**Kick-off: six-rotor crop-spraying drone, 20 L**

Spraying contractors want to treat small, steep and wet fields that a tractor would damage. They need a six-rotor drone that carries 20 L of spray and travels between fields on a pickup. We plan 300 a year.

**Targets**
- Payload: 20 L of water-based spray, 20 kg.
- Flight: 10 minutes, taking off full.
- Spraying: 2.5 L/min over a strip 6 m wide. The pilot must be able to change droplet size in flight.
- Mass: at most 30 kg with batteries, tank empty.
- Size: at most 3 m across when ready to fly. Stowed, it must fit a space 0.9 × 0.9 m and 1.1 m high.
- Handling: a crew of two readies and stows it without tools, in gloves.
- Landing: an aborted flight may end in a firm landing with a full tank. Allow three times the weight, on level ground.
- Environment: pesticide mist, dust, sun, 0 to 40 °C, and a hose-down every evening.

**Must accept**
Customers already own chargers for 6S, 22.2 V, 23 Ah lithium packs. Each pack is 195 × 64 × 92 mm and weighs 2.7 kg. The drone carries two.

**Cost**
Made and bought parts, without packs, should stay under 3,500 dollars a drone. Tooling has to pay back at 300 a year.

**Means**
We have a general machine shop and an assembly hall. Regional suppliers cover sheet and tube work, castings, forgings, plastics, rubber, composites, finishing and circuit boards. Motors, radios and fittings can be bought from catalogues.

Please bring a layout, the main loads, a process for each family of parts, and an open list of whatever still needs testing.

# The design

## What 50 kg in the air asks for

At the limits, 30 kg dry plus 20 kg of spray gives 50 kg, or 491 N. Each rotor then holds 82 N in hover. I size for 130 N each: 6 × 130 = 780 N, 1.6 times that weight. My mass budget is 24 kg dry, so 44 kg full and 72 N a rotor.

A landing at 3 g puts 50 × 9.81 × 3 / 4 = 368 N on each foot.

## Propeller size against flight time

Six rotors on a regular hexagon stand as far from each other as from the centre, so one radius sets both span and propeller.

| Propeller, radius | Span | Result |
|---|---|---|
| 700 mm, 780 mm | 2.26 m | Hover power rises by 840/700 to 6.4 kW: packs flat in 9.6 min |
| **840 mm, 920 mm** | **2.68 m** | **5.3 kW, 80 mm between discs** |
| 940 mm, 1,020 mm | 2.98 m | Arms 100 mm longer, so they bend 1.6 times as far; no room left in the 3 m |

The two packs hold 44.4 V × 23 Ah = 1,021 Wh. I wire them in series for 119 A. In parallel the current would double and heat the same wire four times as much.

The motor is a bought direct-drive outrunner, 100 rpm/V, on two 6001 bearings. Hover takes 2.8 N·m at 44 kg and about 3.2 N·m at 50 kg, against 3.8 N·m continuous. Full thrust takes 5 N·m, against 6.6 N·m for seconds.

## Folding six arms into 0.9 m

| Fold | Result |
|---|---|
| Sideways | An arm reaches 723 mm past its hinge, so its end lies 766 mm from the centre: too wide |
| Upward | Thrust tries to open the hinge, and the latch must hold it |
| **Downward** | **Thrust shuts the hinge; about 0.8 m square and 0.95 m high** |

The pivot lies 33 mm below the tube's axis and 668 mm from the rotor. Full thrust gives 130 × 0.668 = 87 N·m. Two set screws, 52 mm above the pivot, take it as 1,670 N. The 6 mm pin sees about the same force in double shear: 1,670 / (2 × 28.3) = 30 MPa.

So the latch carries only the arm's weight and its landing shock. At rest, about 13 N·m over 66.5 mm is 195 N. A threaded collar would hold too, but it takes many turns in gloves and collects grit. I choose a cam lever that passes centre by 8°, backed by a ball catch. The set screws adjust its pull to about 500 N for now; a 3 g landing needs more.

Hinge block, socket, link and lever are 7075-T6, hard anodised because they rub. Blades and spray rods fold alongside the arms and are held by friction.

## The arm tube: price against stiffness

The tube is 40 × 2 mm and 700 mm long. At the socket's mouth the moment is 130 × 0.6 = 78 N·m, and the section modulus is 2,160 mm³, giving 36 MPa.

| Tube | For | Against |
|---|---|---|
| Aluminium | Stiff, cheap | 1.3 kg more for six, paid for in flight time |
| Carbon | Stiff, light | Several times the price, in tubes and plates alike |
| **Phenolic laminate** | **Light, cheap, no corrosion** | **Soft** |

The cost aim decides for phenolic laminate. At about 7 GPa the rotor rises 31 mm at full thrust, which is this design's largest risk. The laminate's fatigue strength when wet must still be checked against the 36 MPa. Sockets and clamps take any 40 mm tube, so carbon can follow without other changes.

## Twenty litres that don't upset the trim

The tank sits on the centreline below the body, between the legs. If it sat 150 mm further back, it would pull the nose up by 20 × 9.81 × 0.15 = 29 N·m when full and hardly at all when empty. Even here, the 1.5 L or so in the filler shifts a full load about 20 mm back, or 4 N·m, which the rotors must trim. Corner notches clear the legs. A sump leads the last liquid to the outlet, and the filler projects at the rear, clear of the batteries.

The legs are 18 × 3 mm tube, splayed by 47°. Each foot stands 149 mm outside its leg's straight part: 368 × 149 / 459 mm³ = 119 MPa, in 6061-T6. Four rails and four clamped corners tie the legs together and carry the tank.

## Droplets the pilot can change

A pressure nozzle ties droplet size to flow. A spinning disc sets it by speed, so I use four discs, each with its own motor. They hang on rods under the side and rear rotors, where the downwash spreads the spray and the camera stays ahead of it.

Each head passes 0.63 L/min. Bringing 10.4 g/s to 50 m/s at 24 mm radius takes 0.0125 N·m, half of the motor's 0.025 N·m; shaft seal and air drag take part of the rest. The bought diaphragm pump gives up to 5 L/min. A check valve in each head stops drips.

## Materials and processes at 300 a year

| Pieces | Material | Process | What it asks of the shape |
|---|---|---|---|
| Plates, walls, hatch, tray | Phenolic laminate | Routed | Flat; tabs and slots locate the walls |
| Arm tubes, rods, mast | Phenolic laminate | Sawn; tubes and rods drilled in a jig | Plain round holes |
| Hinge and latch | 7075-T6 | Milled | Corners to suit cutters |
| Motor clamp | 6061-T6 | Sawn from an extrusion, bored | One constant section |
| Controller housing and base | 6061-T6 | Milled | Most cuts from below |
| Spray head, disc, leg sockets | 6061-T6 | Turned, then milled | Round bodies |
| Legs | 6061-T6 tube | Bent | One bend, 75 mm radius |
| Blades | PA6-GF30 | Injection moulded | At most 6 mm thick along the blade |
| Lamp lens | PC | Injection moulded | Draft |
| Tank | HDPE | Rotomoulded | Rounded; necks welded on |
| Feet, way seals, bungs | EPDM | Pressed | Simple cores |
| Propeller hubs | 7075-T6 | Milled | Flat faces |
| Cradle corners, rod joints, rails | 6061-T6 | Sawn, milled | Straight bores |
| Pump bracket | 5052-H32 | Cut, bent | One bend |
| Tank caps, necks | HDPE | Caps injection moulded, necks turned | Draft on the caps, a relief behind the necks' threads |

For 300 tanks a year I choose a rotomould, which costs far less than a blow mould. Blades are different: 3,600 a year share two moulds. Payback isn't shown until the moulds are quoted.

A blade of about 0.1 kg, centred 0.18 m out, pulls 2.3 kN at 3,400 rpm. Its eye has some 180 mm² beside the pin and its shank some 154 mm², so the mean stress reaches about 15 MPa. The peak at the pin, bending and fatigue in warm, wet nylon are still to be worked out.

## Wires and hoses through a sealed body

Wires run inside the arms. A bung grips them at each tube's root, and a rubber liner seals the way through the hinge when the arm is shut. Slack for folding stays in the body. Hoses run outside, tied along the arms, where a leak shows and can't reach the boards.

A 250 A fuse forms the series link between the packs. Speed controllers have no fuse of their own, because one that blew would stop a rotor in flight.

## Building it and opening it again

1. Join rails, corners, legs and feet; add bracket and pump.
2. Lower the tank between the legs.
3. Fit blocks and boards to the bottom plate and set it on the legs.
4. Pin the finished arms.
5. Add walls, top plate, latches, hatch and battery tray.
6. Lay the arm hoses and fit the propellers.

The power board and flight controller are reached through the 200 mm opening under the hatch. The regulator and receiver lie outside it, so changing them means taking off the top plate. Changing the tank means lifting off the body, with four leg bolts and the straps and lines undone.

## Check against the brief

| Target | Verdict |
|---|---|
| 20 L | To be tested: about 20 L to the filler's roof, with almost no air space; if a moulded tank holds less, the mould must be deepened |
| 10 min | To be tested: 1,021 Wh / 5.3 kW = 11.6 min until flat at 44 kg; about 10.6 min if it weighs 46.5 kg. With a fifth left in the packs that is 8.5 min if no spray leaves; spraying lightens it, and 10 min then take some 620 Wh |
| 2.5 L/min, 6 m strip | To be tested: the pump is rated at twice the flow, but flow through the heads and the strip's width aren't proven |
| Droplets changed in flight | Disc speed follows a signal; sizes to be tested |
| 30 kg dry | Met: 24 kg budgeted, though a piece-by-piece estimate with wires and hoses is nearer 26.5 kg |
| 3 m across | Met: 2.68 m |
| Stowed size | Met by the bare craft: about 0.8 × 0.8 × 0.95 m with blades and rods folded; open with its case |
| No tools, gloves | Missed: stowing needs a stand in the case, which isn't designed yet; lever force, estimated at 40 N for a pull of 500 N, is to be tested |
| 3 g landing | To be tested: the leg tube sees 119 MPa and holds against a yield of about 240 MPa, but clamps and plates aren't proven and must be worked out |
| Two 6S packs | Met: two of 195 × 64 × 92 mm are strapped to the tray |
| Mist, dust, sun, 0 to 40 °C, washing | To be tested with arms shut, as folding opens the hinge seals. Packs and sockets need a cover, which isn't in the model yet; heat in the closed body is to be worked out |
| 3,500 dollars | Not costed; laminate, rotomoulding and the extruded clamp serve it |

Weak spots that stay open:
- **Soft arms.** With about 2 kg at its end, an arm swings at roughly 7 Hz, which may disturb the flight control. If tethered tests show that, tubes and plates go to carbon and the cost aim suffers, which the buyer would have to agree to.
- **Folding needs a lift.** Folded arms reach 306 mm below the feet. Standing, they fold by only about 33°, so the crew lifts the craft into its case. Loose arms would swing against hands and legs during that lift, so before release the case needs an open base with a stand that carries the feet more than 306 mm up. The arms are unlatched and folded there after the lift, and the case's walls go on last. Until then the need to stow it is missed. Still to be worked out are posts that pass between the folded arms and blades, how they hold the feet on a moving pickup, and where two people grip the craft for the lift. The folded craft is 945 mm high, which leaves 1,100 − 945 = 155 mm for the case's floor, roof and clearance. The model has neither base nor stand.
- **Two-footed landings.** At 3 g these double the leg stress to 239 MPa, close to yield, so the legs need a stronger tube or less splay.
- **Latch preload.** At 3 g the arm's weight pulls some 580 N, so the set screws part briefly. The pull must be set higher than that, and lever force and latch stress worked out for it.
- **No main switch.** Pulling the battery plugs is the only isolation. They sit inside the ring of rotors, so the flight controller must be set to start locked: it sends the rotors no signal until the pilot arms it by radio from outside the ring. After landing the pilot locks it again before anyone steps in to the plugs. A radio signal lost in flight leaves the lock as it is, so it can't stop the rotors there. The pilot couldn't lock them after such a landing, so the controller must also be set to lock itself once it has landed and the rotors have idled for a few seconds. Nobody steps in until they stand still. Before release this has to be tried with the propellers off, and the buyer asked whether plugs alone will do.

design.py (build123d, millimetres) builds the pieces and their assembly, and ends with product, the parts list, where each made piece names the folder of its shop programs. Its other words: bodies: what moves as one, the first standing still; joins: how the copies of a body hold; joints: a tree, each at 0 in the pose drawn; stops: copies that meet at the end of a range; followers: pushed along until they touch; order: each copy with the way it comes from, and how far; show: about six seconds of the product at work; carries: the load of its use; yearly: how many are made in a year; spec: the ratings, loads, sizes and flows of such a product; drives: what moves each axis; tools: tool points with their payload; balances: it walks, flies, swims or balances; harnesses: wires and cables with their ends, holds and runs, cut to length. Part 1 of 4:

FILE: design.py
"""Six-rotor crop sprayer, 20 litres, with folding arms and four spinning-disc nozzles. +x is forward."""
import functools
from math import acos, atan2, cos, dist, pi, radians, sin, sqrt, tan

from build123d import *


# Layout
ARM_Z = 450
ARM_ANGLES = [30 + 60 * k for k in range(6)]
ROTOR_R, HINGE_R, TIP_R = 920, 252, 975
PROP_ANGLES = [103, 7, 21, 14, 65, 74]
SPRAY_ARMS, PLAIN_ARMS = [1, 2, 3, 4], [0, 5]

# Metric screws: pitch, clearance hole, cap head, button head, key sizes, lock nut
PITCH = {3: 0.5, 4: 0.7, 5: 0.8, 6: 1}
CLEAR = {3: 3.4, 4: 4.5, 5: 5.5}
CAP_HEAD = {3: (5.5, 2.5), 4: (7, 3), 5: (8.5, 4), 6: (10, 5)}
BUTTON_HEAD = {3: (5.7, 1.65, 2), 4: (7.6, 2.2, 2.5), 5: (9.5, 2.75, 3)}
LOCK_NUT = {3: (5.5, 2.4, 4), 4: (7, 3.2, 5), 5: (8, 4.7, 6.2), 6: (10, 5.2, 7)}
FLUSH_HEAD = 6.72  # ISO 10642 M3
LEAD_IN = 0.5
SIDES = (1, -1)

# Body
PLATE_T, BODY_GAP, CORNER_R, CORNER_W = 3, 50, 238, 54
FLOOR_Z, CEILING_Z = ARM_Z - BODY_GAP / 2, ARM_Z + BODY_GAP / 2
BELLY_Z, DECK_Z = FLOOR_Z - PLATE_T, CEILING_Z + PLATE_T
WALL_R, WALL_T, WALL_L = 212, 2, 185
TAB_L, TAB_AT, TAB_SLOT = 20, 50, (24, 2.2)
TRAY_D, TRAY_SPACER = 240, 2
HATCH_D, HATCH_T, OPENING_D, HATCH_GASKET = 232, 2, 200, (212, 202, 3)  # its foam is squeezed by a third
HATCH_Z = DECK_Z + TRAY_SPACER
TRAY_Z = HATCH_Z + HATCH_T + TRAY_SPACER
POST_D, POST_THREAD = 8, 9
EDGE_POSTS = [(203 * cos(radians(a - 30)), 203 * sin(radians(a - 30))) for a in ARM_ANGLES]
HATCH_POSTS = [(a * 76, b * 80) for a in SIDES for b in SIDES]
LAMP_WINDOW_Y, LAMP_WINDOW, LAMP_LEAD_D = 30, (24, 12), 2.4
CAMERA_Y, CAMERA_DEPTH, CAMERA_WINDOW = -24, 18, 14.5  # behind the front wall
CAMERA_SCREWS = [(s * 11, 0) for s in SIDES]
GROMMET_HOLE, GROMMET_GRIP, CABLE_D, HEAD_LEAD_D, COAX_D, LOOM_D = 7, 0.3, 3.6, 3.2, 1.8, 9.8
BELLY_GROMMETS, COAX_HOLES = [(-202, -79), (-202, 79)], [(-204, s * 68) for s in SIDES]
DECK_GROMMET = (172, 32)

# Arm hinge; x runs outward from the face on which the socket shuts
BLOCK_L, BLOCK_W, CHEEK_T = 63, 50, 8
BLOCK_WALL = HINGE_R - CORNER_R + 1  # the block's front wall reaches in between the plates and shuts the bay
BLOCK_SCREWS = [(x, s * 21) for x in (-21, -39, -57) for s in SIDES]
BLOCK_THREAD = 8.5
PIVOT_Z, PIVOT_D, EAR_R, TONGUE_W, SHIM_T = -33, 6, 7, 28, 0.5
PIN_SIDES = [-1, -1, -1, 1, 1, 1]  # each pin draws out toward the front, clear of the filler
WAY_D, WAY_Z = 30, -3  # the cables' way through the hinge
WAY_SEAL_D, WAY_SEAL_T, WAY_SEAL_SEAT, WAY_SEAL_WALL, WAY_SEAL_L = 36, 2.5, 1.6, 1.5, 14
BUNG_T, LOOM_ASIDE, HEAD_LEAD_ASIDE = 6, 3, -8
HEEL_L = 12.5  # from the pivot to the end of the fold's stop
FLUTE_DEPTH = 1.5
FLANGE_T, BARREL_D, BARREL_END, BARREL_FLAT, TUBE_SEAT = 9, 47, 68, 23.1, 8
TUBE_D, TUBE_WALL, TUBE_L, TUBE_BORE = 40, 2, 700, 40.05
LIP_W, SLIT_W, SLIT_SAW_D, SLIT_END = 14, 1.5, 50, (38, -41)
SOCKET_LUGS, SOCKET_LUG_Z, SOCKET_PEG_X = (28, 56), -28.5, 40
FOLD, FOLD_STANDING = 90, 33  # all the way, and as far as the arms go while the craft stands on its feet
# The arm shuts on two set screws, which take up the latch's play and set its pull to about 500 N
STOP_SCREWS, STOP_SCREW_L, SHUT_GAP = [(s * 19, 19) for s in SIDES], 8, 0.5

# Cam latch; cam, seat, catch and pivots are fitted with waterproof PTFE grease
LATCH_Z, LATCH_W, LINK_W, LINK_SPAN, LINK_RISE, LATCH_PLAY, LATCH_HOLE = 33.5, 22, 9, 26, 2, 0.2, 5
UPSTAND_TOP, SEAT_R, SEAT_DEPTH = 41, 12, 1
CAM_R, CAM_THROW, PAST_CENTRE, FORK_L = 6.5, 3, 8, 20
CAM_AT = (-CAM_THROW * cos(radians(PAST_CENTRE)), CAM_THROW * sin(radians(PAST_CENTRE)))
LEVER_X = FLANGE_T - SEAT_DEPTH + CAM_R - CAM_AT[0]
LINK_X = LEVER_X - LINK_SPAN
LEVER_OPEN, LINK_OPEN = 94, 104
# A rib inside the lever's fork: the link lies on its step, level with the cam's seat, and its post carries a ball catch
REST_X, REST_Z, POST_X, RIB_END, RIB_TOP = 16, LATCH_Z - LINK_W / 2, 25, 34, 32.5
CATCH_X, CATCH_Z, CATCH_BALL, CATCH_STROKE = 29.5, 28.5, 2.5, 0.8
CATCH_HOLES = (2.1, 4.2)  # in the lever's cheeks: the ball's seat, and the way by which the plunger is screwed in and set

# Motor mount; heights are above the arm's axis, x runs outward from the rotor's shaft
CLAMP_L, CLAMP_W, CLAMP_TOP, CLAMP_FLANGE, LIP_Z = 70, 66, 24, 4, -35
CLAMP_SCREW_X, CLAMP_SCREW_Z, CLAMP_PEG_X = 16, -29.5, 10
MOUNT_SCREWS = [(a * 30, b * 28.5) for a in SIDES for b in SIDES]
TAIL_SCREWS = [(-76, s * 22) for s in SIDES]
LEAD_X, LEAD_HOLE = -4, 20  # bushed, and wide enough for the plugs
BASE_T, FIN_H, FIN_W, FIN_PITCH, FINS = 2, 3, 2, 5.5, 7
HOUSING_D, HOUSING_H, HOUSING_WALL, HOUSING_ROOF, TAIL_L, TAIL_W = 96, 22, 2.5, 3.5, 82, 56
MOUNT_THREAD, PHASE_X = 9.5, 31
HOUSING_Z = CLAMP_TOP + BASE_T
MOTOR_Z = HOUSING_Z + HOUSING_H
MOTOR_D, MOTOR_H, MOTOR_PCD, PROP_PCD, PILOT_D, SHAFT_D = 100, 40, 40, 23, 10, 12
MOTOR_VENTS, MOTOR_VENT, MOTOR_VENT_Z = 14, (18, 4), 29
BEARING_ZS = (3, 19)
ESC_END, ESC_BOARD_Z, PHASE_PADS = 11, 4, (2, 4)
TUBE_START = HINGE_R + TUBE_SEAT
TUBE_END = TUBE_START + TUBE_L
LENS_SPIGOT, LAMP_BOARD_D, BOARD_T = 6, 35, 1.6
NOZZLE_LEAD_R, NOZZLE_LEAD_WAY = 868, (0, -sin(radians(60)), -cos(radians(60)))

# Propeller
PROP_D, BLADE_AT, ROOT_D, ROOT_T, SLEEVE_D = 840, 34, 34, 10, 12
YOKE_T, YOKE_BOSS_D, STRAP_T, HUB_END_R, BLADE_FOLD = 8, 32, 4, 16, 107
ROOT_PLAY, DRAG_RING = 0.2, (20, 2.65)  # an O-ring under each root, squeezed 17%, gives the blade its friction
YOKE_Z = MOTOR_Z + MOTOR_H
SLEEVE_L = ROOT_T + ROOT_PLAY + 2 * SHIM_T
YOKE_H = YOKE_T + SLEEVE_L
BLADE_Z = YOKE_Z + YOKE_H - SHIM_T - ROOT_T / 2
EDGE_LAND, RING_GROOVE, ROOT_WEB, ROOT_BLEND = 0.8, 2, 5, 1.5
# along the blade, leading edge, chord, thickness, pitch angle, rise, share of aerofoil; over 6 mm would mould with voids
BLADE_ROWS = [(0, 16, 32, 5.8, 0, 0, 0), (18, 16, 32, 5.8, 0, 0, 0), (36, 16, 33, 5.8, 3, 0, 0.15), (60, 19, 44, 5.9, 14, 0, 0.7),
              (90, 25, 62, 6, 20, 0, 1), (125, 28, 69, 5.9, 18, 0.5, 1), (170, 27, 66, 5.4, 15, 1.5, 1), (220, 24, 58, 4.5, 13, 3, 1),
              (270, 20, 49, 3.6, 11, 4.5, 1), (320, 16, 40, 2.8, 9.5, 6, 1), (360, 12, 32, 2.2, 9, 7, 1), (PROP_D / 2 - BLADE_AT, 5, 22, 1.7, 8.5, 8, 1)]

# Spray rod and head
ROD_PIVOT_Z, ROD_D, ROD_WALL, ROD_L, ROD_BORE, ROD_GRIP, ROD_HOLE_AT = -45, 16, 1, 220, 16.1, 25, 37
KNUCKLE_D, KNUCKLE_W, KNUCKLE_NECK, KNUCKLE_L, ROD_CHEEK_T = 20, 12, 24, 55, 2
ROD_TOP = ROD_PIVOT_Z - KNUCKLE_L + ROD_GRIP
HEAD_D, HEAD_BORE, HEAD_H, HEAD_ROOM, HEAD_BASE_T, HEAD_SPIGOT = 49, 45, 58, 23.5, 2, 3
HEAD_GROOVES, HEAD_GROOVE, NECK_SCREW_Z = (6, 11, 16), (2, 0.6), 50
HEAD_CORD, CORD_GROOVE, SHAFT_SEAL, SPRAY_MOTOR_H = 1, (1.3, 0.8), (6, 12, 4), 20  # the O-rings are squeezed 20%
HEAD_Z = ROD_TOP - ROD_L + ROD_GRIP - HEAD_H
FEED_R, FEED_D, FEED_L, FEED_RING_Z, SPRAY_SCREW_R = 18, 7, 43, 25.5, 9.5
FEED_BORE, BARB_L, VALVE_D, VALVE_L = 3, 9, 5.5, 7.3
BARB_TIP, BARB_ROOT, BARB_CREST = 4.6, 5.2, 6
NOSE_Z, DUCT_D, DUCT_R = -15.5, 3, 7  # where the liquid leaves the base
DISC_D, DISC_H, DISC_FLOOR, DISC_DROP, DISC_BORE = 48, 18, 4, 22, 4
FLUTES, FLUTE_D, FLUTE_SINK, FLUTE_FROM_R, TOOTH_H = 36, 2.5, 0.4, 13, 0.8

# Legs and cradle
LEG_AT, LEG_D, LEG_WALL, LEG_BORE, KNEE_Z, KNEE_R, SPLAY = 140, 18, 3, 18.1, 150, 75, 47
LEG_ANGLES = [45 + 90 * k for k in range(4)]
LEG_SOCKET_D, LEG_SOCKET_H, LEG_FLANGE_D, LEG_FLANGE_T, LEG_PCD, LEG_BOLT_DROP, LEG_FLAT = 28, 34, 40, 5, 32, 20, 11
LEG_TOP = BELLY_Z - LEG_FLANGE_T
FOOT_D, FOOT_L = 22, 18
SHIN_L = (KNEE_Z - FOOT_D / 2) / cos(radians(SPLAY))
RAIL_Z, RAIL_D, RAIL_WALL, RAIL_BORE, RAIL_START, RAIL_SCREW_AT = 250, 16, 1.5, 16.1, 11, 18
PUMP_RAIL_WALL = 3  # bears the bracket's bolts
RAIL_L = 2 * (LEG_AT - RAIL_START)
CRADLE_H, CRADLE_BOSS_D, CRADLE_ARM, CRADLE_EAR, CRADLE_SCREW_X, CRADLE_BEVEL = 22, 26, 24, 23, 17.5, 2

# Tank
TANK_L, TANK_W, TANK_TOP, TANK_WALL, TANK_EDGE, TANK_CORNER, NOTCH_R = 380, 340, 415, 3, 22, 25, 15
TANK_Z = RAIL_Z + RAIL_D / 2
TANK_H = TANK_TOP - TANK_Z
FILLER_X, SPOUT_R, SPOUT_TOP, SPOUT_SLOPE = -284, 56, 155, 29  # 20 litres stand below the spout's roof
SUMP_W, SUMP_STEP, SUMP_DEPTH, CROWN_H = 212, 28, 70, 3
FILLER_D, OUTLET_D, NECK_PITCH, NECK_H, NECK_FLANGE_T, RELIEF_W, RELIEF_DEPTH = 88, 44, 3, 22, 2, 5, 2
FILLER_TOP, OUTLET_END = SPOUT_TOP + NECK_H, -SUMP_DEPTH - NECK_H
NECK_RIM, NECK_STEP, GASKET_T, GASKET_SEAT, CAP_WALL, CAP_DEPTH, SPIGOT_L = 6, 3.5, 2, 1.5, 2.5, 18, 26
BEAD = 1  # width and height of the ridge that a hand can press into the gasket
BREATHER_D, VENT_D, VENT_PCD = 4, 2, 9
TANK_STRAP_Y, TANK_STRAP_W, TANK_STRAP_XS, WEBBING_T = 82, 12, (-159, -168), 1.2

# Pump and plumbing
BRACKET_T, BRACKET_BEND, BRACKET_W, BRACKET_Z, BRACKET_TOP, BRACKET_END, BRACKET_BOLT_Y = 2, 2, 200, 232, 256.5, -208, 55
BRACKET_X = -LEG_AT - RAIL_D / 2
PUMP_AT = (-178, -15, 203)
PUMP_FEET = [(s * 19, y) for s in SIDES for y in (42, 82)]
PUMP_PORT, METER_L, PUMP_HEAD_L, PUMP_MOTOR_L, SWITCH_L = 34, 46, 52, 92, 20
HOSE_D, SUCTION_D, TEE_D, TEE_ARM, ELBOW_ARM, FILTER_L, COLLET_L, PORT_DEPTH = 8, 12, 15, 21, 34, 51, 3, 23
COCK_BODY, COCK_D, COCK_SHUT = 24, 14, 90
HOSE_TIE_R, HOSE_TIE_PITCH, HOSE_TURN, ROD_TIE_Z = 420, 128, 55, -165
MAIN_TEE_AT = (-201, -60, BRACKET_Z + BRACKET_T + TEE_D / 2)
TEE_LUG, LEG_TEE_Z, LEG_TEE_TURN = 12, 368, 35
ELBOW_Z = TANK_Z + OUTLET_END - 0.8 * GASKET_T - CAP_WALL - SPIGOT_L - ELBOW_ARM + PORT_DEPTH
SUCTION_TURN, INLET_TURN = 110, 60
AERIALS, AERIAL_D, AERIAL_L, AERIAL_STUD = [(-222, s * 88) for s in SIDES], 7, 105, 8

# Batteries and electronics; the currents are those of a fully loaded hover
VOLTS, ARM_AMPS, SPRAY_AMPS, REGULATOR_AMPS, CONTROL_AMPS = 44.4, 18.7, 1.35, 0.2, 1.3
LOOM_AMPS, PHASE_AMPS = 30, 40  # from the packs and in the windings, at a rotor's rated torque
BATTERY, BATTERY_X, BATTERY_Y = (195, 64, 92), 10, 34
BATTERY_Z = TRAY_Z + PLATE_T
BATTERY_STRAP_XS, BATTERY_STRAP_W = (-42, 55), 20
FUSE_PITCH = 50.8  # of a MEGA bolt-down fuse
POWER_X, POWER_YS, POWER_D, PLUG_H = -150, (46, FUSE_PITCH / 2, -FUSE_PITCH / 2, -46), 14, 36
BULLET_D, BULLET_SHROUD, BULLET_L = 7, 10, 12
HOLDER_T, HOLDER_SCREW_Y, POWER_SOCKET_L, STUD_L, LUG_T, TERMINAL_H = 8, 60, 15, 10, 1.5, 12
STUD_Z = CEILING_Z - POWER_SOCKET_L
POWER_BOARD, POWER_BOARD_X, SPACER_H, STANDOFF_H = (150, 100, 2.4), -10, 5, 20
LEAD_PADS, LEAD_PAD_HOLE = [(-65, s * 34) for s in SIDES], 6.5  # on the board, for the two screw terminals
INSULATOR_T = 0.5
ARM_OUTLETS = [(48, 1), (6, 1), (-36, 1), (-36, -1), (6, -1), (48, -1)]  # each arm's sockets: place along the board and side
STACK_HOLES = [(x, s * 26) for x in (-38, 52) for s in SIDES]
REGULATOR, REGULATOR_AT = (56, 44), (140, -42)
REGULATOR_HOLES = [(a * 23.5, b * 17.5) for a in SIDES for b in SIDES]
CONTROL_DECK, CONTROLLER, PAD_T = (104, 66, 2), (72, 46, 16), 3
RECEIVER, RECEIVER_AT = (44, 26, 12), (140, 22)
BOARD_Z = FLOOR_Z + SPACER_H
CONTROL_X = POWER_BOARD_X + (STACK_HOLES[0][0] + STACK_HOLES[2][0]) / 2
CONTROL_DECK_Z = BOARD_Z + POWER_BOARD[2] + STANDOFF_H
CONTROLLER_Z = CONTROL_DECK_Z + CONTROL_DECK[2] + PAD_T
# the controller's sockets: end (front or rear), place across, pins
CONTROLLER_PORTS = {"outputs": (1, -3, 10), "power": (1, -16, 5), "radio": (1, 9, 4), "antenna": (1, 17, 4), "lamp": (-1, 0, 4), "meter": (-1, -15, 3)}
# place and heading of the ties of the six arms, the meter, the pump, the status lamp and the antenna
TIE_MOUNTS = [(56, 112, 50), (0, 112, 90), (-52, 116, 130), (-52, -116, 230), (0, -112, 270), (56, -112, 310), (-140, -36, 215), (-140, 36, 145), (-165, 8, 160), (118, 50, 10)]
MAST_X, MAST_D, MAST_WALL, MAST_L, MAST_BORE, MAST_FOOT_H, MAST_GRIP, MAST_PCD, MAST_FLANGE_T = 180, 6, 1.5, 132, 6.1, 32, 20, 32, 3
MAST_Z = DECK_Z + MAST_FOOT_H - MAST_GRIP
ANTENNA_D, ANTENNA_Z = 62, MAST_Z + MAST_L + 3
BALANCE_PLUGS = [(-142, 78), (-142, -78)]

UP = (Align.CENTER, Align.CENTER, Align.MIN)
DOWN = (Align.CENTER, Align.CENTER, Align.MAX)
CUT = Mode.SUBTRACT


# ---------------------------------------------------------------- sketch and feature helpers
def polar(r, angle):
    return r * cos(radians(angle)), r * sin(radians(angle))


def bolt_circle(d, count=4, start=45):
    return [polar(d / 2, start + 360 * k / count) for k in range(count)]


def facing(point, way):
    """A place whose z axis points along way."""
    return Location(Plane(point, z_dir=way))


def wrap(*circles):
    """The face inside a band laid anticlockwise round circles (x, y, r); r is 0 at a corner and negative in a hollow."""
    spot = lambda c, a: Vector(c[0] + c[2] * cos(a), c[1] + c[2] * sin(a))
    pairs = list(zip(circles, circles[1:] + circles[:1]))
    normals = [atan2(b[1] - a[1], b[0] - a[0]) - acos(max(-1, min(1, (a[2] - b[2]) / dist(a[:2], b[:2])))) for a, b in pairs]
    edges = []
    for k, (a, b) in enumerate(pairs):
        come, go = normals[k - 1], normals[k]
        if a[2]:
            turn = (go - come) % (2 * pi) - (2 * pi if a[2] < 0 else 0)
            edges.append(Edge.make_three_point_arc(spot(a, come), spot(a, come + turn / 2), spot(a, go)))
        if (spot(a, go) - spot(b, go)).length > 1e-5:
            edges.append(Edge.make_line(spot(a, go), spot(b, go)))
    return Face(Wire(edges))


def rounded(*corners):
    """The face inside an anticlockwise polygon whose corners are (x, y) or (x, y, radius)."""
    circles = []
    for before, here, after in zip(corners[-1:] + corners[:-1], corners, corners[1:] + corners[:1]):
        r, corner = (here[2] if len(here) > 2 else 0), Vector(here[:2])
        a, b = (Vector(before[:2]) - corner).normalized(), (Vector(after[:2]) - corner).normalized()
        centre = corner + (a + b) * (r / a.cross(b).length) if r else corner
        circles.append((centre.X, centre.Y, r if b.cross(a).Z > 0 else -r))
    return wrap(*circles)


def turned(*corners, mode=Mode.ADD):
    """Revolves a half section, anticlockwise corners (r, z) or (r, z, radius), about z."""
    revolve(Plane.XZ * rounded(*corners), Axis.Z, mode=mode)


def holes(places, d, depth=None):
    """Holes along each place's z axis: through, or to a depth below it."""
    with Locations(*places):
        Cylinder(d / 2, depth or 2 * TIP_R, align=DOWN if depth else Align.CENTER, mode=CUT)


def tapped(places, d, depth):
    """Blind tapped holes, drilled three pitches deeper than the thread."""
    holes(places, d, depth)
    holes(places, d - PITCH[d], depth + 3 * PITCH[d])


def lead_in(places, d, size=LEAD_IN):
    with Locations(*places):
        Cone(d / 2 - size, d / 2 + size, 2 * size, align=DOWN, mode=CUT)


def groove(root, z, width):
    """Turned into the outside, down to the radius root, with its middle at z."""
    turned((root, z - width / 2), (root + 5, z - width / 2), (root + 5, z + width / 2), (root, z + width / 2), mode=CUT)


def brick(xs, ys, zs, mode=Mode.ADD):
    with Locations((min(xs), min(ys), min(zs))):
        Box(*(abs(b - a) for a, b in (xs, ys, zs)), align=Align.MIN, mode=mode)


def across(width):
    return -width / 2, width / 2


def level(points, z):
    return [(x, y, z) for x, y in points]


def ring(outer, inner, height):
    with BuildPart() as part:
        Cylinder(outer / 2, height, align=UP)
        holes([(0, 0)], inner)
    return part.part


# ---------------------------------------------------------------- places
ARMS = [Rot(0, 0, a) * Pos(0, 0, ARM_Z) for a in ARM_ANGLES]
HINGES = [arm * Pos(HINGE_R, 0, 0) for arm in ARMS]
MOUNTS = [arm * Pos(ROTOR_R, 0, 0) for arm in ARMS]
ROTORS = [mount * Rot(0, 0, p - a) for mount, p, a in zip(MOUNTS, PROP_ANGLES, ARM_ANGLES)]
ROOTS = [rotor * Rot(0, 0, a) * Pos(BLADE_AT, 0, BLADE_Z) for rotor in ROTORS for a in (0, 180)]
RODS = [MOUNTS[k] for k in SPRAY_ARMS]
HEADS = [rod * Pos(0, 0, HEAD_Z) for rod in RODS]
LEGS = [Rot(0, 0, a) * Pos(LEG_AT * sqrt(2), 0, 0) for a in LEG_ANGLES]
WALLS = [Rot(0, 0, a - 30) * Location(Plane.YZ.offset(WALL_R - WALL_T / 2)) * Pos(0, ARM_Z) for a in ARM_ANGLES]
CORNERS = [Location(Plane((a * LEG_AT, b * LEG_AT, RAIL_Z), (a, 0, 0), (0, 0, a * b))) for a, b in ((1, 1), (-1, 1), (-1, -1), (1, -1))]
LEG_TEE_AT = LEG_AT + (LEG_D + TEE_D) / 2 / sqrt(2)
TEES = [Pos(MAIN_TEE_AT) * Rot(0, 0, 180),
        *[Location(Plane((-LEG_TEE_AT, s * LEG_TEE_AT, LEG_TEE_Z), (0, 0, -1), (*polar(-1, s * (90 + LEG_TEE_TURN)), 0))) for s in SIDES]]
OUTLET_ELBOW = Pos(0, 0, ELBOW_Z) * Rot(0, 0, SUCTION_TURN)
INLET_ELBOW = Pos(PUMP_AT) * Pos(PUMP_PORT + ELBOW_ARM, 0, 0) * Rot(INLET_TURN, 0, 0) * Rot(0, 180, 0)


def spot(place, *point):
    """Where a point of a placed piece lies in the product."""
    return tuple((place * Pos(*point)).position)


def heading(place, *way):
    return tuple(((place * Pos(*way)).position - place.position).normalized())


CAMERA_HOLES = [(CAMERA_Y + x, y) for x, y in CAMERA_SCREWS]
BLOCK_HOLES = [spot(hinge, x, y, 0)[:2] for hinge in HINGES for x, y in BLOCK_SCREWS]
LEG_SCREWS = bolt_circle(LEG_PCD, 3, 60)
LEG_HOLES = [spot(leg, x, y, 0)[:2] for leg in LEGS for x, y in LEG_SCREWS]
STACK_POSTS = [(POWER_BOARD_X + x, y) for x, y in STACK_HOLES]
REGULATOR_POSTS = [(REGULATOR_AT[0] + x, REGULATOR_AT[1] + y) for x, y in REGULATOR_HOLES]
MAST_HOLES = [(MAST_X + x, y) for x, y in bolt_circle(MAST_PCD)]
HOLDER_HOLES = [(POWER_X, s * HOLDER_SCREW_Y) for s in SIDES]
PUMP_HOLES = [(PUMP_AT[0] + x, PUMP_AT[1] + y) for x, y in PUMP_FEET]
PUMP_TIES = [facing((a * 19, 3 - PUMP_HEAD_L / 2, b * 19), (0, -1, 0)) for a in SIDES for b in SIDES]
SWITCH_SCREWS = [facing((s * 9, 2 - PUMP_HEAD_L / 2 - SWITCH_L, s * 10), (0, -1, 0)) for s in SIDES]
TEE_HOLE = (MAIN_TEE_AT[0] + TEE_LUG, MAIN_TEE_AT[1])


# ---------------------------------------------------------------- body
# A bead of silicone inside seals walls, plates and blocks to each other, the sockets and the camera in their holes, and the bungs' spare holes
def body_plate():
    """What the two plates share: the hexagon, the walls' slots, and the holes for blocks and posts."""
    with BuildSketch(mode=Mode.PRIVATE) as plate:
        add(rounded(*[(*spot(arm, CORNER_R, y, 0)[:2], 6) for arm in ARMS for y in across(CORNER_W)]))
        with PolarLocations(WALL_R, 6), Locations(*[(0, s * TAB_AT) for s in SIDES]):
            SlotOverall(*TAB_SLOT, rotation=90, mode=CUT)
        with Locations(*BLOCK_HOLES, *EDGE_POSTS, *HATCH_POSTS):
            Circle(CLEAR[3] / 2, mode=CUT)
    return plate.sketch


def make_top_plate():
    with BuildPart() as part:
        extrude(body_plate(), PLATE_T)
        holes([(0, 0)], OPENING_D)
        holes([(POWER_X, y) for y in POWER_YS], POWER_D + 0.2)
        holes(MAST_HOLES + HOLDER_HOLES, CLEAR[3])
        holes([DECK_GROMMET], GROMMET_HOLE)
        with Locations(*level(BLOCK_HOLES + EDGE_POSTS, PLATE_T)):
            CounterSinkHole(CLEAR[3] / 2, FLUSH_HEAD / 2, counter_sink_angle=90)
    return part.part


def make_bottom_plate():
    with BuildPart() as part:
        extrude(body_plate(), PLATE_T)
        holes(LEG_HOLES + STACK_POSTS + REGULATOR_POSTS, CLEAR[3])
        holes(BELLY_GROMMETS + COAX_HOLES, GROMMET_HOLE)
        with BuildSketch(), Locations(*[(x, s * TANK_STRAP_Y) for x in TANK_STRAP_XS for s in SIDES]):
            SlotCenterToCenter(TANK_STRAP_W, 3.5, rotation=90)
        extrude(amount=PLATE_T, mode=CUT)
    return part.part


def make_hatch():
    """Shuts the deck's opening on its gasket; its four screws stand outside the seal."""
    with BuildPart() as part:
        Cylinder(HATCH_D / 2, HATCH_T, align=UP)
        holes(HATCH_POSTS, CLEAR[3])
    return part.part


def make_hatch_gasket():  # closed-cell EPDM foam
    return ring(*HATCH_GASKET)


def make_battery_tray():
    """Stands on spacers over the hatch, so that the straps pass under it and what runs through its slots drains off."""
    with BuildPart() as part:
        with BuildSketch():
            Circle(TRAY_D / 2)
            with Locations(*[(x, y) for x in BATTERY_STRAP_XS for y in (0, *across(2 * BATTERY_Y + BATTERY[1] + 2))]):
                SlotCenterToCenter(BATTERY_STRAP_W, 4.5, mode=CUT)
        extrude(amount=PLATE_T)
        holes(HATCH_POSTS, CLEAR[3])
    return part.part


def make_side_wall():
    edge, tip = BODY_GAP / 2, BODY_GAP / 2 + PLATE_T - 0.2
    lower = [(-WALL_L / 2, -edge)]
    for x in (-TAB_AT, TAB_AT):
        lower += [(x - TAB_L / 2, -edge, 0.8), (x - TAB_L / 2, -tip, 1), (x + TAB_L / 2, -tip, 1), (x + TAB_L / 2, -edge, 0.8)]
    lower.append((WALL_L / 2, -edge))
    with BuildPart() as part:
        extrude(rounded(*lower, *[(-x, -y, *r) for x, y, *r in lower]), WALL_T)
    return part.part


def make_rear_wall():
    wall = make_side_wall()
    with BuildPart() as part:
        add(wall)
        with BuildSketch(), Locations((-LAMP_WINDOW_Y, 0)):
            RectangleRounded(*LAMP_WINDOW, 2)
        extrude(amount=WALL_T, mode=CUT)
    return part.part


def make_window_seal():
    """Shuts the rear wall's window from inside, and grips the status lamp's lead."""
    with BuildPart() as part:
        with BuildSketch():
            RectangleRounded(LAMP_WINDOW[0] + 10, LAMP_WINDOW[1] + 10, 4)
        extrude(amount=GASKET_T)
        holes([(0, 0)], LAMP_LEAD_D - GROMMET_GRIP)
    return part.part


def make_front_wall():
    wall = make_side_wall()
    with BuildPart() as part:
        add(wall)
        holes([(CAMERA_Y, 0)], CAMERA_WINDOW)
        holes(CAMERA_HOLES, CLEAR[3])
    return part.part


def make_post():
    with BuildPart() as part:
        Cylinder(POST_D / 2, BODY_GAP, align=UP)
        tapped([facing((0, 0, BODY_GAP), (0, 0, 1)), facing((0, 0, 0), (0, 0, -1))], 3, POST_THREAD)
    return part.part


def make_control_deck():
    with BuildPart() as part:
        with BuildSketch():
            RectangleRounded(*CONTROL_DECK[:2], 6)
        extrude(amount=CONTROL_DECK[2])
        holes([(x - CONTROL_X, y) for x, y in STACK_POSTS], CLEAR[3])
    return part.part


def make_damping_pad():
    with BuildPart() as part:
        with BuildSketch():
            RectangleRounded(CONTROLLER[0] - 6, CONTROLLER[1] - 6, 4)
        extrude(amount=PAD_T)
    return part.part


def make_floor_insulator():
    with BuildPart() as part:
        with BuildSketch():
            RectangleRounded(POWER_BOARD[0] + 10, POWER_BOARD[1] + 10, 6)
        extrude(amount=INSULATOR_T)
        holes(STACK_HOLES, 7.5)
    return part.part


def make_socket_holder():
    """Traps the collars of the four battery sockets under the deck."""
    with BuildPart() as part:
        with BuildSketch():
            RectangleRounded(POWER_D + 10, 2 * HOLDER_SCREW_Y + 14, 5)
        extrude(amount=-HOLDER_T)
        holes([(0, y) for y in POWER_YS], POWER_D)
        holes([(0, y) for y in POWER_YS], POWER_D + 4, 2)
        holes([(0, s * HOLDER_SCREW_Y) for s in SIDES], CLEAR[3])
    return part.part


# ---------------------------------------------------------------- arm hinge
def make_hinge_block():
    half, inner = BODY_GAP / 2, BLOCK_W / 2 - CHEEK_T
    with BuildPart() as part:
        brick((-BLOCK_L, 0), across(BLOCK_W), across(BODY_GAP))
        pivot_ear = wrap((0, -half + 1, 0), (-EAR_R - 5.5, -half + 1, 0), (-EAR_R - 6, -half, 0), (-EAR_R - 5.5, -half - 5.5, -5.5),
                         (0, PIVOT_Z, EAR_R), (EAR_R / 2, PIVOT_Z + EAR_R, 0), (0, PIVOT_Z + EAR_R, 0))
        extrude(Plane.XZ * pivot_ear, BLOCK_W / 2, both=True)
        brick((-BLOCK_L, EAR_R), across(TONGUE_W + 2 * SHIM_T + 0.1), (-half, PIVOT_Z - EAR_R), CUT)
        latch_ear = wrap((LINK_X - LINK_W / 2, half, 0), (LINK_X + LINK_W / 2, half, 0), (LINK_X, LATCH_Z, LINK_W / 2))
        extrude(Plane.XZ * latch_ear, LATCH_W / 2, both=True)
        brick((-BLOCK_L, 0), across(LINK_W + 2 * LATCH_PLAY), (half, UPSTAND_TOP), CUT)
        extrude(rounded((-BLOCK_L, -inner), (-BLOCK_WALL, -inner, 6.5), (-BLOCK_WALL, inner, 6.5), (-BLOCK_L, inner)), BODY_GAP, both=True, mode=CUT)
        with BuildSketch(Plane.XZ), Locations((-42, 0)):  # windows, which lie inside the body's walls
            RectangleRounded(30, 24, 5.5)
        extrude(amount=BLOCK_W, both=True, mode=CUT)
        with BuildSketch(Plane.XZ.offset(BLOCK_W / 2), Plane.XZ.offset(-BLOCK_W / 2)), Locations((-7, 0)):
            SlotOverall(34, 6.5, rotation=90)
        extrude(amount=FLUTE_DEPTH, both=True, mode=CUT)
        holes([facing((0, 0, WAY_Z), (1, 0, 0))], WAY_D)
        holes([facing((0, 0, WAY_Z), (1, 0, 0))], WAY_SEAL_D + 1, WAY_SEAL_SEAT)
        lead_in([facing((-WAY_SEAL_SEAT, 0, WAY_Z), (1, 0, 0))], WAY_D)
        holes([facing((0, 0, PIVOT_Z), (0, 1, 0))], PIVOT_D)
        holes([facing((LINK_X, 0, LATCH_Z), (0, 1, 0))], LATCH_HOLE)
        tapped([facing((x, y, s * half), (0, 0, s)) for x, y in BLOCK_SCREWS for s in SIDES], 3, BLOCK_THREAD)
    return part.part


def make_hinge_socket():
    half, barrel, lug_end = BODY_GAP / 2, BARREL_D / 2, SOCKET_LUG_Z - 5
    with BuildPart() as part:
        with BuildSketch(Plane.YZ.offset(FLANGE_T)) as section:
            Circle(barrel)
            Rectangle(LIP_W, -lug_end, align=(Align.CENTER, Align.MAX))
            fillet(section.vertices().filter_by_position(Axis.Y, -barrel, -barrel / 2), 6.5)
            Rectangle(2 * BARREL_FLAT, 2 * BARREL_D, mode=Mode.INTERSECT)
        extrude(amount=BARREL_END - FLANGE_T)
        with BuildSketch(Plane.YZ.offset(FLANGE_T)) as saddle:
            Circle(barrel)
            Rectangle(LINK_W, RIB_TOP, align=(Align.CENTER, Align.MIN))
            fillet(saddle.vertices().filter_by_position(Axis.Y, barrel / 2, barrel), 6.5)
            Rectangle(barrel, barrel, align=(Align.CENTER, Align.MIN), mode=Mode.INTERSECT)
        extrude(amount=RIB_END - FLANGE_T)
        brick((REST_X, RIB_END), across(LINK_W), (barrel, REST_Z))
        brick((POST_X, RIB_END), across(LINK_W), (barrel, RIB_TOP))
        holes([facing((CATCH_X, 0, CATCH_Z), (0, 1, 0))], 4)
        a, b = SOCKET_LUGS
        scallops = rounded((FLANGE_T, lug_end - 5), (BARREL_END + 5, lug_end - 5), (BARREL_END + 5, -barrel - 0.5), (b + 5, -barrel - 0.5, 5.2),
                           (b + 5, lug_end, 4), (b - 5, lug_end, 4), (b - 5, -barrel - 0.5, 5.2), (a + 5, -barrel - 0.5, 5.2),
                           (a + 5, lug_end, 4), (a - 5, lug_end, 4), (a - 5, -barrel - 0.5, 5.2), (FLANGE_T, -barrel - 0.5, 5.2))
        extrude(Plane.XZ * scallops, BLOCK_W, both=True, mode=CUT)
        side = [(BLOCK_W / 2, -half, 3), (BLOCK_W / 2, half, 3), (LATCH_W / 2 + 1, half, 6.5), (LATCH_W / 2 + 1, UPSTAND_TOP, 2)]
        extrude(Plane.YZ.offset(SHUT_GAP) * rounded(*side, *[(-y, z, r) for y, z, r in reversed(side)]), FLANGE_T - SHUT_GAP)
        holes([facing((FLANGE_T, y, z), (1, 0, 0)) for y, z in STOP_SCREWS], 5, FLANGE_T)
        sole = half + PIVOT_Z  # the heel lies flat on the block's underside when the arm hangs
        heel = [(sole + 1, PIVOT_Z - 4, 1), (sole + 1, PIVOT_Z - HEEL_L + 1, 1), (sole + 5, PIVOT_Z - HEEL_L + 3, 3)]
        tongue = wrap((FLANGE_T, -half, 0), (SHUT_GAP, -half, 0), (SHUT_GAP, PIVOT_Z + EAR_R, 0), (-EAR_R / 2, PIVOT_Z + EAR_R, 0), (0, PIVOT_Z, EAR_R), *heel,
                      (FLANGE_T - EAR_R, PIVOT_Z - 1, EAR_R))
        extrude(Plane.XZ * tongue, TONGUE_W / 2, both=True)
        with BuildSketch(Plane.XZ):  # the cam's seat
            with Locations((FLANGE_T - SEAT_DEPTH + SEAT_R, LATCH_Z + CAM_AT[1])):
                Circle(SEAT_R)
            Rectangle(2 * FLANGE_T + 1, 4 * UPSTAND_TOP, mode=Mode.INTERSECT)
        extrude(amount=BLOCK_W, both=True, mode=CUT)
        mouth = facing((BARREL_END, 0, 0), (1, 0, 0))
        holes([mouth], TUBE_BORE, BARREL_END - TUBE_SEAT)
        lead_in([mouth], TUBE_BORE)
        holes([facing((0, 0, WAY_Z), (1, 0, 0))], WAY_D)
        lead_in([facing((SHUT_GAP, 0, WAY_Z), (-1, 0, 0))], WAY_D, 1)
        holes([facing((0, 0, PIVOT_Z), (0, 1, 0))], PIVOT_D)
        holes([facing((SOCKET_PEG_X, 0, 0), (0, 1, 0))], 3)
        lugs = [facing((x, 0, SOCKET_LUG_Z), (0, -1, 0)) for x in SOCKET_LUGS]
        holes(lugs, 4)
        holes(lugs, CLEAR[4], BLOCK_W)
        holes([lug * Pos(0, 0, -LIP_W / 2) for lug in lugs], 7.5, BLOCK_W)
        with BuildSketch(Plane.XZ), Locations((SLIT_END[0] + BARREL_END / 2, SLIT_END[1])):
            SlotCenterToCenter(BARREL_END, SLIT_SAW_D)
        extrude(amount=SLIT_W / 2, both=True, mode=CUT)
    return part.part


def make_latch_link():
    """A horseshoe from the block's ears, over the socket's upstand, to the lever."""
    with BuildPart() as part:
        with BuildSketch(Plane.XZ):
            with Locations((LINK_SPAN / 2, LINK_RISE)):
                Circle((LINK_SPAN + LINK_W) / 2)
                Circle((LINK_SPAN - LINK_W) / 2, mode=CUT)
                Rectangle(2 * LINK_SPAN, LINK_SPAN, align=(Align.CENTER, Align.MAX), mode=CUT)
            with Locations((0, 0), (LINK_SPAN, 0)):
                Rectangle(LINK_W, LINK_RISE, align=(Align.CENTER, Align.MIN))
                Circle(LINK_W / 2)
                Circle(LATCH_HOLE / 2, mode=CUT)
        extrude(amount=LINK_W / 2, both=True)
    return part.part


def make_latch_lever():
    """A forked cam; its heel lands on the socket just after the cam has passed centre, and the catch's ball then drops into one cheek."""
    heel = BARREL_D / 2 - LATCH_Z
    with BuildPart() as part:
        side = wrap((*CAM_AT, CAM_R), (22, heel + 4, 4), (35, 0, -5.5), (47, 8.5, 1.5), (30, 5.5, 3), (21, 9.5, -5.5))
        extrude(Plane.XZ * side, LATCH_W / 2, both=True)
        with BuildSketch():
            RectangleRounded(2 * FORK_L, LINK_W + 2 * LATCH_PLAY, 3.2)
        extrude(amount=LATCH_W, both=True, mode=CUT)
        holes([facing((0, 0, 0), (0, 1, 0))], LATCH_HOLE)
        for s, d in zip(SIDES, CATCH_HOLES):
            holes([facing((CATCH_X - LEVER_X, s * LATCH_W / 2, CATCH_Z - LATCH_Z), (0, s, 0))], d, LATCH_W / 2)
    return part.part


def make_way_seal():
    """Lines the block's cable way; the shut arm squeezes its flange by 16%. z = 0 is the flange's seat."""
    r, bore = WAY_D / 2, WAY_D / 2 - WAY_SEAL_WALL
    with BuildPart() as part:
        turned((bore - 0.3, -WAY_SEAL_L), (r - 0.3, -WAY_SEAL_L), (r - 0.05, 0), (WAY_SEAL_D / 2, 0), (WAY_SEAL_D / 2, WAY_SEAL_T), (bore, WAY_SEAL_T, 2))
    return part.part


def make_loom_bung():
    """Shuts the tube's root and grips the cables; the pull of folding draws it against the socket's shoulder."""
    r = TUBE_D / 2 - TUBE_WALL + GROMMET_GRIP
    with BuildPart() as part:
        turned((0, 0), (r, 0), (r - 0.1, BUNG_T, 1), (0, BUNG_T))
        holes([(LOOM_ASIDE, WAY_Z)], LOOM_D - 2 * GROMMET_GRIP)
        holes([(HEAD_LEAD_ASIDE, WAY_Z)], HEAD_LEAD_D - GROMMET_GRIP)
    return part.part


# place along the tube, the way the hole faces, its size
TUBE_HOLES = ([(SOCKET_PEG_X - TUBE_SEAT, (0, s, 0), 3.1) for s in SIDES]
              + [(ROTOR_R - TUBE_START + a * CLAMP_PEG_X, (0, s, 0), 3.1) for a in SIDES for s in SIDES]
              + [(ROTOR_R - TUBE_START + LEAD_X, (0, 0, 1), LEAD_HOLE), (NOZZLE_LEAD_R - TUBE_START, NOZZLE_LEAD_WAY, GROMMET_HOLE)])


def make_arm_tube():
    with BuildPart() as part:
        with BuildSketch(Plane.YZ):
            Circle(TUBE_D / 2)
            Circle(TUBE_D / 2 - TUBE_WALL, mode=CUT)
        extrude(amount=TUBE_L)
        for x, way, d in TUBE_HOLES:
            holes([facing((x, 0, 0), -Vector(way))], d, TUBE_D)
    return part.part


# ---------------------------------------------------------------- motor mount
def clamp_section(bore):
    """The extruded section of the motor clamp: a ring, a flange on top and a lip below."""
    barrel, under = BARREL_D / 2, CLAMP_TOP - CLAMP_FLANGE
    with BuildSketch(mode=Mode.PRIVATE) as section:
        Circle(barrel)
        Rectangle(BARREL_D + 1, 8)
        Rectangle(LIP_W, -LIP_Z, align=(Align.CENTER, Align.MAX))
        side = [(18, 0), (18, under, 2), (CLAMP_W / 2, under, 1), (CLAMP_W / 2, CLAMP_TOP, 1)]
        add(rounded(*side, *[(-y, *rest) for y, *rest in reversed(side)]))
        Circle(bore / 2, mode=CUT)
    return section.sketch


def make_motor_clamp():
    with BuildPart() as part:
        extrude(Plane.YZ * clamp_section(TUBE_BORE), CLAMP_L / 2, both=True)
        lead_in([facing((-CLAMP_L / 2, 0, 0), (-1, 0, 0))], TUBE_BORE)
        brick(across(CLAMP_L), across(SLIT_W), (LIP_Z, 0), CUT)
        holes([facing((s * CLAMP_SCREW_X, 0, CLAMP_SCREW_Z), (0, 1, 0)) for s in SIDES], CLEAR[4])
        holes([facing((s * CLAMP_PEG_X, 0, 0), (0, 1, 0)) for s in SIDES], 3)
        holes(MOUNT_SCREWS, CLEAR[4])
        holes([(LEAD_X, 0, CLAMP_TOP)], LEAD_HOLE, CLAMP_TOP)
    return part.part


def housing_plan(inset=0):
    """A disc under the motor with a tail toward the body."""
    with BuildSketch(mode=Mode.PRIVATE) as plan:
        Circle(HOUSING_D / 2 - inset)
        RectangleRounded(TAIL_L - inset, TAIL_W - 2 * inset, 6 - inset, align=(Align.MAX, Align.CENTER))
        fillet(plan.vertices().filter_by_position(Axis.X, -HOUSING_D / 2, -HOUSING_D / 4), 10 + inset)
    return plan.sketch


def make_controller_housing():
    with BuildPart() as part:
        extrude(housing_plan(), HOUSING_H)
        chamfer(part.edges().group_by(Axis.Z)[-1], 1)
        with BuildSketch() as room:
            add(housing_plan(HOUSING_WALL))
            with Locations(*MOUNT_SCREWS, *TAIL_SCREWS):
                Circle(5, mode=CUT)
            offset(amount=-5.5)
            offset(amount=5.5)
        extrude(amount=HOUSING_H - HOUSING_ROOF, mode=CUT)
        with BuildSketch(), Locations((PHASE_X, 0)):
            SlotOverall(20, 12, rotation=90)
        extrude(amount=HOUSING_H, mode=CUT)
        holes(bolt_circle(MOTOR_PCD), CLEAR[4])
        tapped([facing((x, y, 0), (0, 0, -1)) for x, y in MOUNT_SCREWS], 4, MOUNT_THREAD)
        tapped([facing((x, y, 0), (0, 0, -1)) for x, y in TAIL_SCREWS], 3, MOUNT_THREAD)
    return part.part


def make_controller_base():
    """The speed controller's finned heat sink, which shuts the housing from below."""
    with BuildPart() as part:
        extrude(housing_plan(), BASE_T)
        with Locations((-(TAIL_L + CLAMP_L / 2) / 2, 0)), GridLocations(0, FIN_PITCH, 1, FINS):
            Box(TAIL_L - CLAMP_L / 2 - 5, FIN_W, FIN_H, align=DOWN)
        holes(MOUNT_SCREWS, CLEAR[4])
        holes(TAIL_SCREWS, CLEAR[3])
        holes([(LEAD_X, 0)], LEAD_HOLE)
    return part.part


def make_lamp_lens():
    height, rim, spigot = TIP_R - TUBE_END, TUBE_D / 2, TUBE_D / 2 - TUBE_WALL - 0.2
    with BuildPart() as part:
        turned((spigot - 1.8, -LENS_SPIGOT), (spigot - 0.1, -LENS_SPIGOT), (spigot, 0), (rim, 0), (rim - 1.5, height, 7), (0, height),
               (0, height - 2.5), (spigot - 2.2, height - 2.5, 4.5))
    return part.part


def make_lamp_board():
    with BuildPart() as part:
        Cylinder(LAMP_BOARD_D / 2, BOARD_T, align=UP)
    return part.part


# ---------------------------------------------------------------- propeller
def hub_plan():
    return wrap((BLADE_AT, 0, HUB_END_R), (0, 0, YOKE_BOSS_D / 2 + 1), (-BLADE_AT, 0, HUB_END_R), (0, 0, YOKE_BOSS_D / 2 + 1))


def make_prop_yoke():
    with BuildPart() as part:
        extrude(hub_plan(), YOKE_T)
        Cylinder(YOKE_BOSS_D / 2, YOKE_H, align=UP)
        holes([(0, 0)], PILOT_D)
        lead_in([facing((0, 0, 0), (0, 0, -1))], PILOT_D)
        holes(bolt_circle(PROP_PCD), CLEAR[3])
        holes([(s * BLADE_AT, 0) for s in SIDES], 5)
    return part.part


def make_prop_strap():
    with BuildPart() as part:
        extrude(hub_plan(), STRAP_T)
        holes([(0, 0)], PILOT_D)
        holes(bolt_circle(PROP_PCD), CLEAR[3])
        holes([(s * BLADE_AT, 0) for s in SIDES], 5.3)
    return part.part


def blade_section(x, lead, chord, thick, angle, rise, foil):
    """A full oval at the root that becomes a flat-bottomed aerofoil; both edges keep a land."""
    shares = [(1 - cos(pi * k / 10)) / 2 for k in range(11)]
    depth = lambda s: (thick - EDGE_LAND) * ((1 - foil) * (1 - (2 * s - 1) ** 4) + foil * s ** 0.65 * (1 - s) * 3)
    skins = [[Vector(x, lead - s * chord, rise + (lead - s * chord) * tan(radians(angle)) + side * (EDGE_LAND / 2 + depth(s) * (0.5 + side * 0.4 * foil)))
              for s in shares] for side in SIDES]
    top, under = skins
    return Face(Wire([Edge.make_spline(top, parameters=shares), Edge.make_line(top[-1], under[-1]),
                      Edge.make_spline(under[::-1], parameters=shares), Edge.make_line(under[0], top[0])]))


@functools.cache
def make_blade_ccw():
    with BuildPart() as part:
        loft([blade_section(*row) for row in BLADE_ROWS])
        turned((0, -ROOT_T / 2), (ROOT_D / 2 - 0.2, -ROOT_T / 2), (ROOT_D / 2, 0), (ROOT_D / 2 - 0.2, ROOT_T / 2), (0, ROOT_T / 2))
        fillet(part.edges(Select.NEW).filter_by(lambda edge: edge.length > ROOT_T), ROOT_BLEND)
        holes([(0, 0)], SLEEVE_D)
        r, low = DRAG_RING[0] / 2, RING_GROOVE - ROOT_T / 2  # two grooves core the eye out, and the lower one takes the drag ring
        turned((r, -ROOT_T), (r + 4.5, -ROOT_T), (r + 4.1, low, 0.5), (r + 0.4, low, 0.5), mode=CUT)
        turned((r + 0.4, low + ROOT_WEB, 0.5), (r + 4.1, low + ROOT_WEB, 0.5), (r + 4.5, ROOT_T), (r, ROOT_T), mode=CUT)
    return part.part


def make_blade_cw():
    blade = make_blade_ccw()
    with BuildPart() as part:
        mirror(blade, Plane.XZ)
    return part.part


def make_blade_sleeve():
    """The bolt clamps strap and yoke on it, and the blade swings round it."""
    return ring(SLEEVE_D - 0.2, 5.1, SLEEVE_L)


# ---------------------------------------------------------------- spray rod
def make_rod_cheek():
    rise = CLAMP_SCREW_Z - ROD_PIVOT_Z
    with BuildPart() as part:
        extrude(wrap((0, 0, 9), (CLAMP_SCREW_X, rise, 6), (-CLAMP_SCREW_X, rise, 6)), ROD_CHEEK_T)
        holes([(0, 0)], 5.3)
        holes([(s * CLAMP_SCREW_X, rise) for s in SIDES], CLEAR[4])
    return part.part

def make_rod_knuckle():
    """Its heel meets the clamp's lips when the rod hangs, and its barrel meets them when it is folded."""
    heel = LIP_Z - ROD_PIVOT_Z
    with BuildPart() as part:
        turned((0, -KNUCKLE_L), (KNUCKLE_D / 2, -KNUCKLE_L), (KNUCKLE_D / 2, -KNUCKLE_NECK), (0, -KNUCKLE_NECK))
        tongue = wrap((-7.5, -KNUCKLE_NECK, 0), (7.5, -KNUCKLE_NECK, 0), (6.5, heel - 1, 1), (3, heel - 1, 1), (0, 0, 7.5))
        extrude(Plane.XZ * tongue, KNUCKLE_W / 2, both=True)
        mouth = facing((0, 0, -KNUCKLE_L), (0, 0, -1))
        holes([mouth], ROD_BORE, ROD_GRIP)
        lead_in([mouth], ROD_BORE)
        holes([facing((0, 0, 0), (0, 1, 0))], 5.1)
    return part.part


def make_rod():
    with BuildPart() as part:
        Cylinder(ROD_D / 2, ROD_L, align=DOWN)
        holes([(0, 0)], ROD_D - 2 * ROD_WALL)
        holes([facing((0, 0, -ROD_HOLE_AT), (0, 1, 0))], GROMMET_HOLE, ROD_D)
        holes([facing((0, 0, HEAD_Z + NECK_SCREW_Z - ROD_TOP), (0, 1, 0))], 3.1, ROD_D)
    return part.part


HEAD_OUTSIDE = [(HEAD_D / 2, 0), (HEAD_D / 2, 25), (KNUCKLE_D / 2, 36), (KNUCKLE_D / 2, HEAD_H)]
SPIGOT_R, FEED_HOLE = HEAD_BORE / 2 - 0.05, FEED_D + 0.1
RING_SEAT_R, FEED_GROOVE_R = SPIGOT_R + CORD_GROOVE[1], FEED_HOLE / 2 - CORD_GROOVE[1]
HEAD_INSIDE = [(12.5, HEAD_ROOM + 4), (12.5, HEAD_ROOM), (HEAD_BORE / 2, HEAD_ROOM), (HEAD_BORE / 2, 1.6), (RING_SEAT_R, 1.6), (RING_SEAT_R, 0.4), (RING_SEAT_R + 0.3, 0)]
HEAD_SCREWS = [(s * FEED_R, 0) for s in SIDES]
SPRAY_MOTOR_SCREWS = [(s * SPRAY_SCREW_R, 0) for s in SIDES]
HEAD_WAY_D, SPRAY_SHAFT_HOLE = 10, 7


def make_head_shell():
    with BuildPart() as part:
        turned(*HEAD_OUTSIDE, (0, HEAD_H), (0, HEAD_INSIDE[0][1]), *HEAD_INSIDE)
        holes([(0, 0, HEAD_H)], ROD_BORE, ROD_GRIP)
        lead_in([(0, 0, HEAD_H)], ROD_BORE)
        holes([(0, 0)], HEAD_WAY_D)
        holes([(0, FEED_R)], FEED_HOLE)
        lead_in([facing((0, FEED_R, HEAD_ROOM), (0, 0, -1))], FEED_HOLE, 0.3)
        holes(HEAD_SCREWS, 3)
        holes([facing((0, 0, NECK_SCREW_Z), (0, 1, 0))], 3, KNUCKLE_D)
        for z in HEAD_GROOVES:
            groove(HEAD_D / 2 - HEAD_GROOVE[1], z, HEAD_GROOVE[0])
    return part.part


HEAD_BASE = [(HEAD_D / 2, -HEAD_BASE_T), (HEAD_D / 2, 0), (SPIGOT_R, 0), (SPIGOT_R, HEAD_SPIGOT - 0.3), (SPIGOT_R - 0.3, HEAD_SPIGOT)]
HEAD_NOSE = [(11, NOSE_Z), (22, -HEAD_BASE_T)]
DUCT_MOUTH, DUCT = Vector(0, DUCT_R, NOSE_Z), Vector(0, FEED_R - DUCT_R, -NOSE_Z)


def make_head_base():
    """Carries the motor and its shaft seal; its nose reaches down into the cup, and a duct in it leads the liquid to the hub."""
    with BuildPart() as part:
        turned((0, NOSE_Z), *HEAD_NOSE, *HEAD_BASE, (0, HEAD_SPIGOT))
        holes([(0, 0)], SPRAY_SHAFT_HOLE)
        holes([(0, 0, HEAD_SPIGOT)], *SHAFT_SEAL[1:])
        lead_in([(0, 0, HEAD_SPIGOT)], SHAFT_SEAL[1])
        holes([(0, FEED_R, HEAD_SPIGOT)], FEED_HOLE, HEAD_SPIGOT)
        holes([facing(DUCT_MOUTH, -DUCT) * Pos(0, 0, DUCT_D)], DUCT_D, DUCT.length + 1.4 * DUCT_D)
        holes(HEAD_SCREWS + SPRAY_MOTOR_SCREWS, CLEAR[3])
        holes(level(HEAD_SCREWS + SPRAY_MOTOR_SCREWS, -HEAD_BASE_T), 6.5, -NOSE_Z)
    return part.part


# two barbs for 8 x 5 polyurethane hose
FEED_OUTSIDE = [(FEED_D / 2, 0), (FEED_D / 2, FEED_L - BARB_L), (BARB_ROOT / 2, FEED_L - BARB_L), (BARB_ROOT / 2, FEED_L - 7), (BARB_CREST / 2, FEED_L - 6),
                (BARB_ROOT / 2, FEED_L - 4), (BARB_CREST / 2, FEED_L - 3), (BARB_TIP / 2, FEED_L)]


def make_feed_pipe():
    with BuildPart() as part:
        turned((FEED_BORE / 2, 0), *FEED_OUTSIDE, (FEED_BORE / 2, FEED_L))
        holes([facing((0, 0, 0), (0, 0, -1))], VALVE_D, VALVE_L)
        groove(FEED_GROOVE_R, FEED_RING_Z, CORD_GROOVE[0])
    return part.part


DISC_OUTSIDE = [(11, 0), (DISC_D / 2, DISC_H - 3.5), (DISC_D / 2, DISC_H)]
DISC_INSIDE = [(DISC_D / 2 - 1, DISC_H), (12, DISC_FLOOR)]
DISC_SLOPE = atan2(DISC_H - DISC_FLOOR, DISC_INSIDE[0][0] - DISC_INSIDE[1][0])


def flute_path():
    """Radius and height of a flute's axis: up the cup's wall, then level through the rim."""
    lift = (FLUTE_D / 2 - FLUTE_SINK) / cos(DISC_SLOPE)
    foot, top = DISC_FLOOR + lift + (FLUTE_FROM_R - DISC_INSIDE[1][0]) * tan(DISC_SLOPE), DISC_H - TOOTH_H + FLUTE_D / 2
    return [(FLUTE_FROM_R, foot), (FLUTE_FROM_R + (top - foot) / tan(DISC_SLOPE), top), (DISC_D / 2 + 1, top)]


def make_spray_disc():
    """The liquid spreads over the floor; flutes in the wall spin it up and share it among the teeth of the rim."""
    start, knee, end = [Vector(r, 0, z) for r, z in flute_path()]
    r, length = FLUTE_D / 2, (knee - start).length
    with BuildPart() as flute:
        turned((0, -r), (r, -r, r), (r, length + r), (0, length + r))
    with BuildPart() as part:
        turned((0, 0), *DISC_OUTSIDE, *DISC_INSIDE, (0, DISC_FLOOR))
        holes([(0, 0)], DISC_BORE)
        spokes = [Rot(0, 0, 360 * k / FLUTES) for k in range(FLUTES)]
        add([spoke * facing(start, knee - start) * flute.part for spoke in spokes], mode=CUT)
        holes([spoke * facing(end, (1, 0, 0)) for spoke in spokes], FLUTE_D, 2 * FLUTE_D)
    return part.part


# ---------------------------------------------------------------- legs and cradle
def make_leg():
    drop = LEG_TOP - KNEE_Z
    with BuildPart() as part:
        with BuildLine(Plane.XZ):
            FilletPolyline((0, 0), (0, -drop), (SHIN_L * sin(radians(SPLAY)), -drop - SHIN_L * cos(radians(SPLAY))), radius=KNEE_R)
        with BuildSketch():
            Circle(LEG_D / 2)
            Circle(LEG_D / 2 - LEG_WALL, mode=CUT)
        sweep()
        holes([facing((0, 0, LEG_FLANGE_T - LEG_BOLT_DROP), (1, 0, 0))], 4.2)
    return part.part
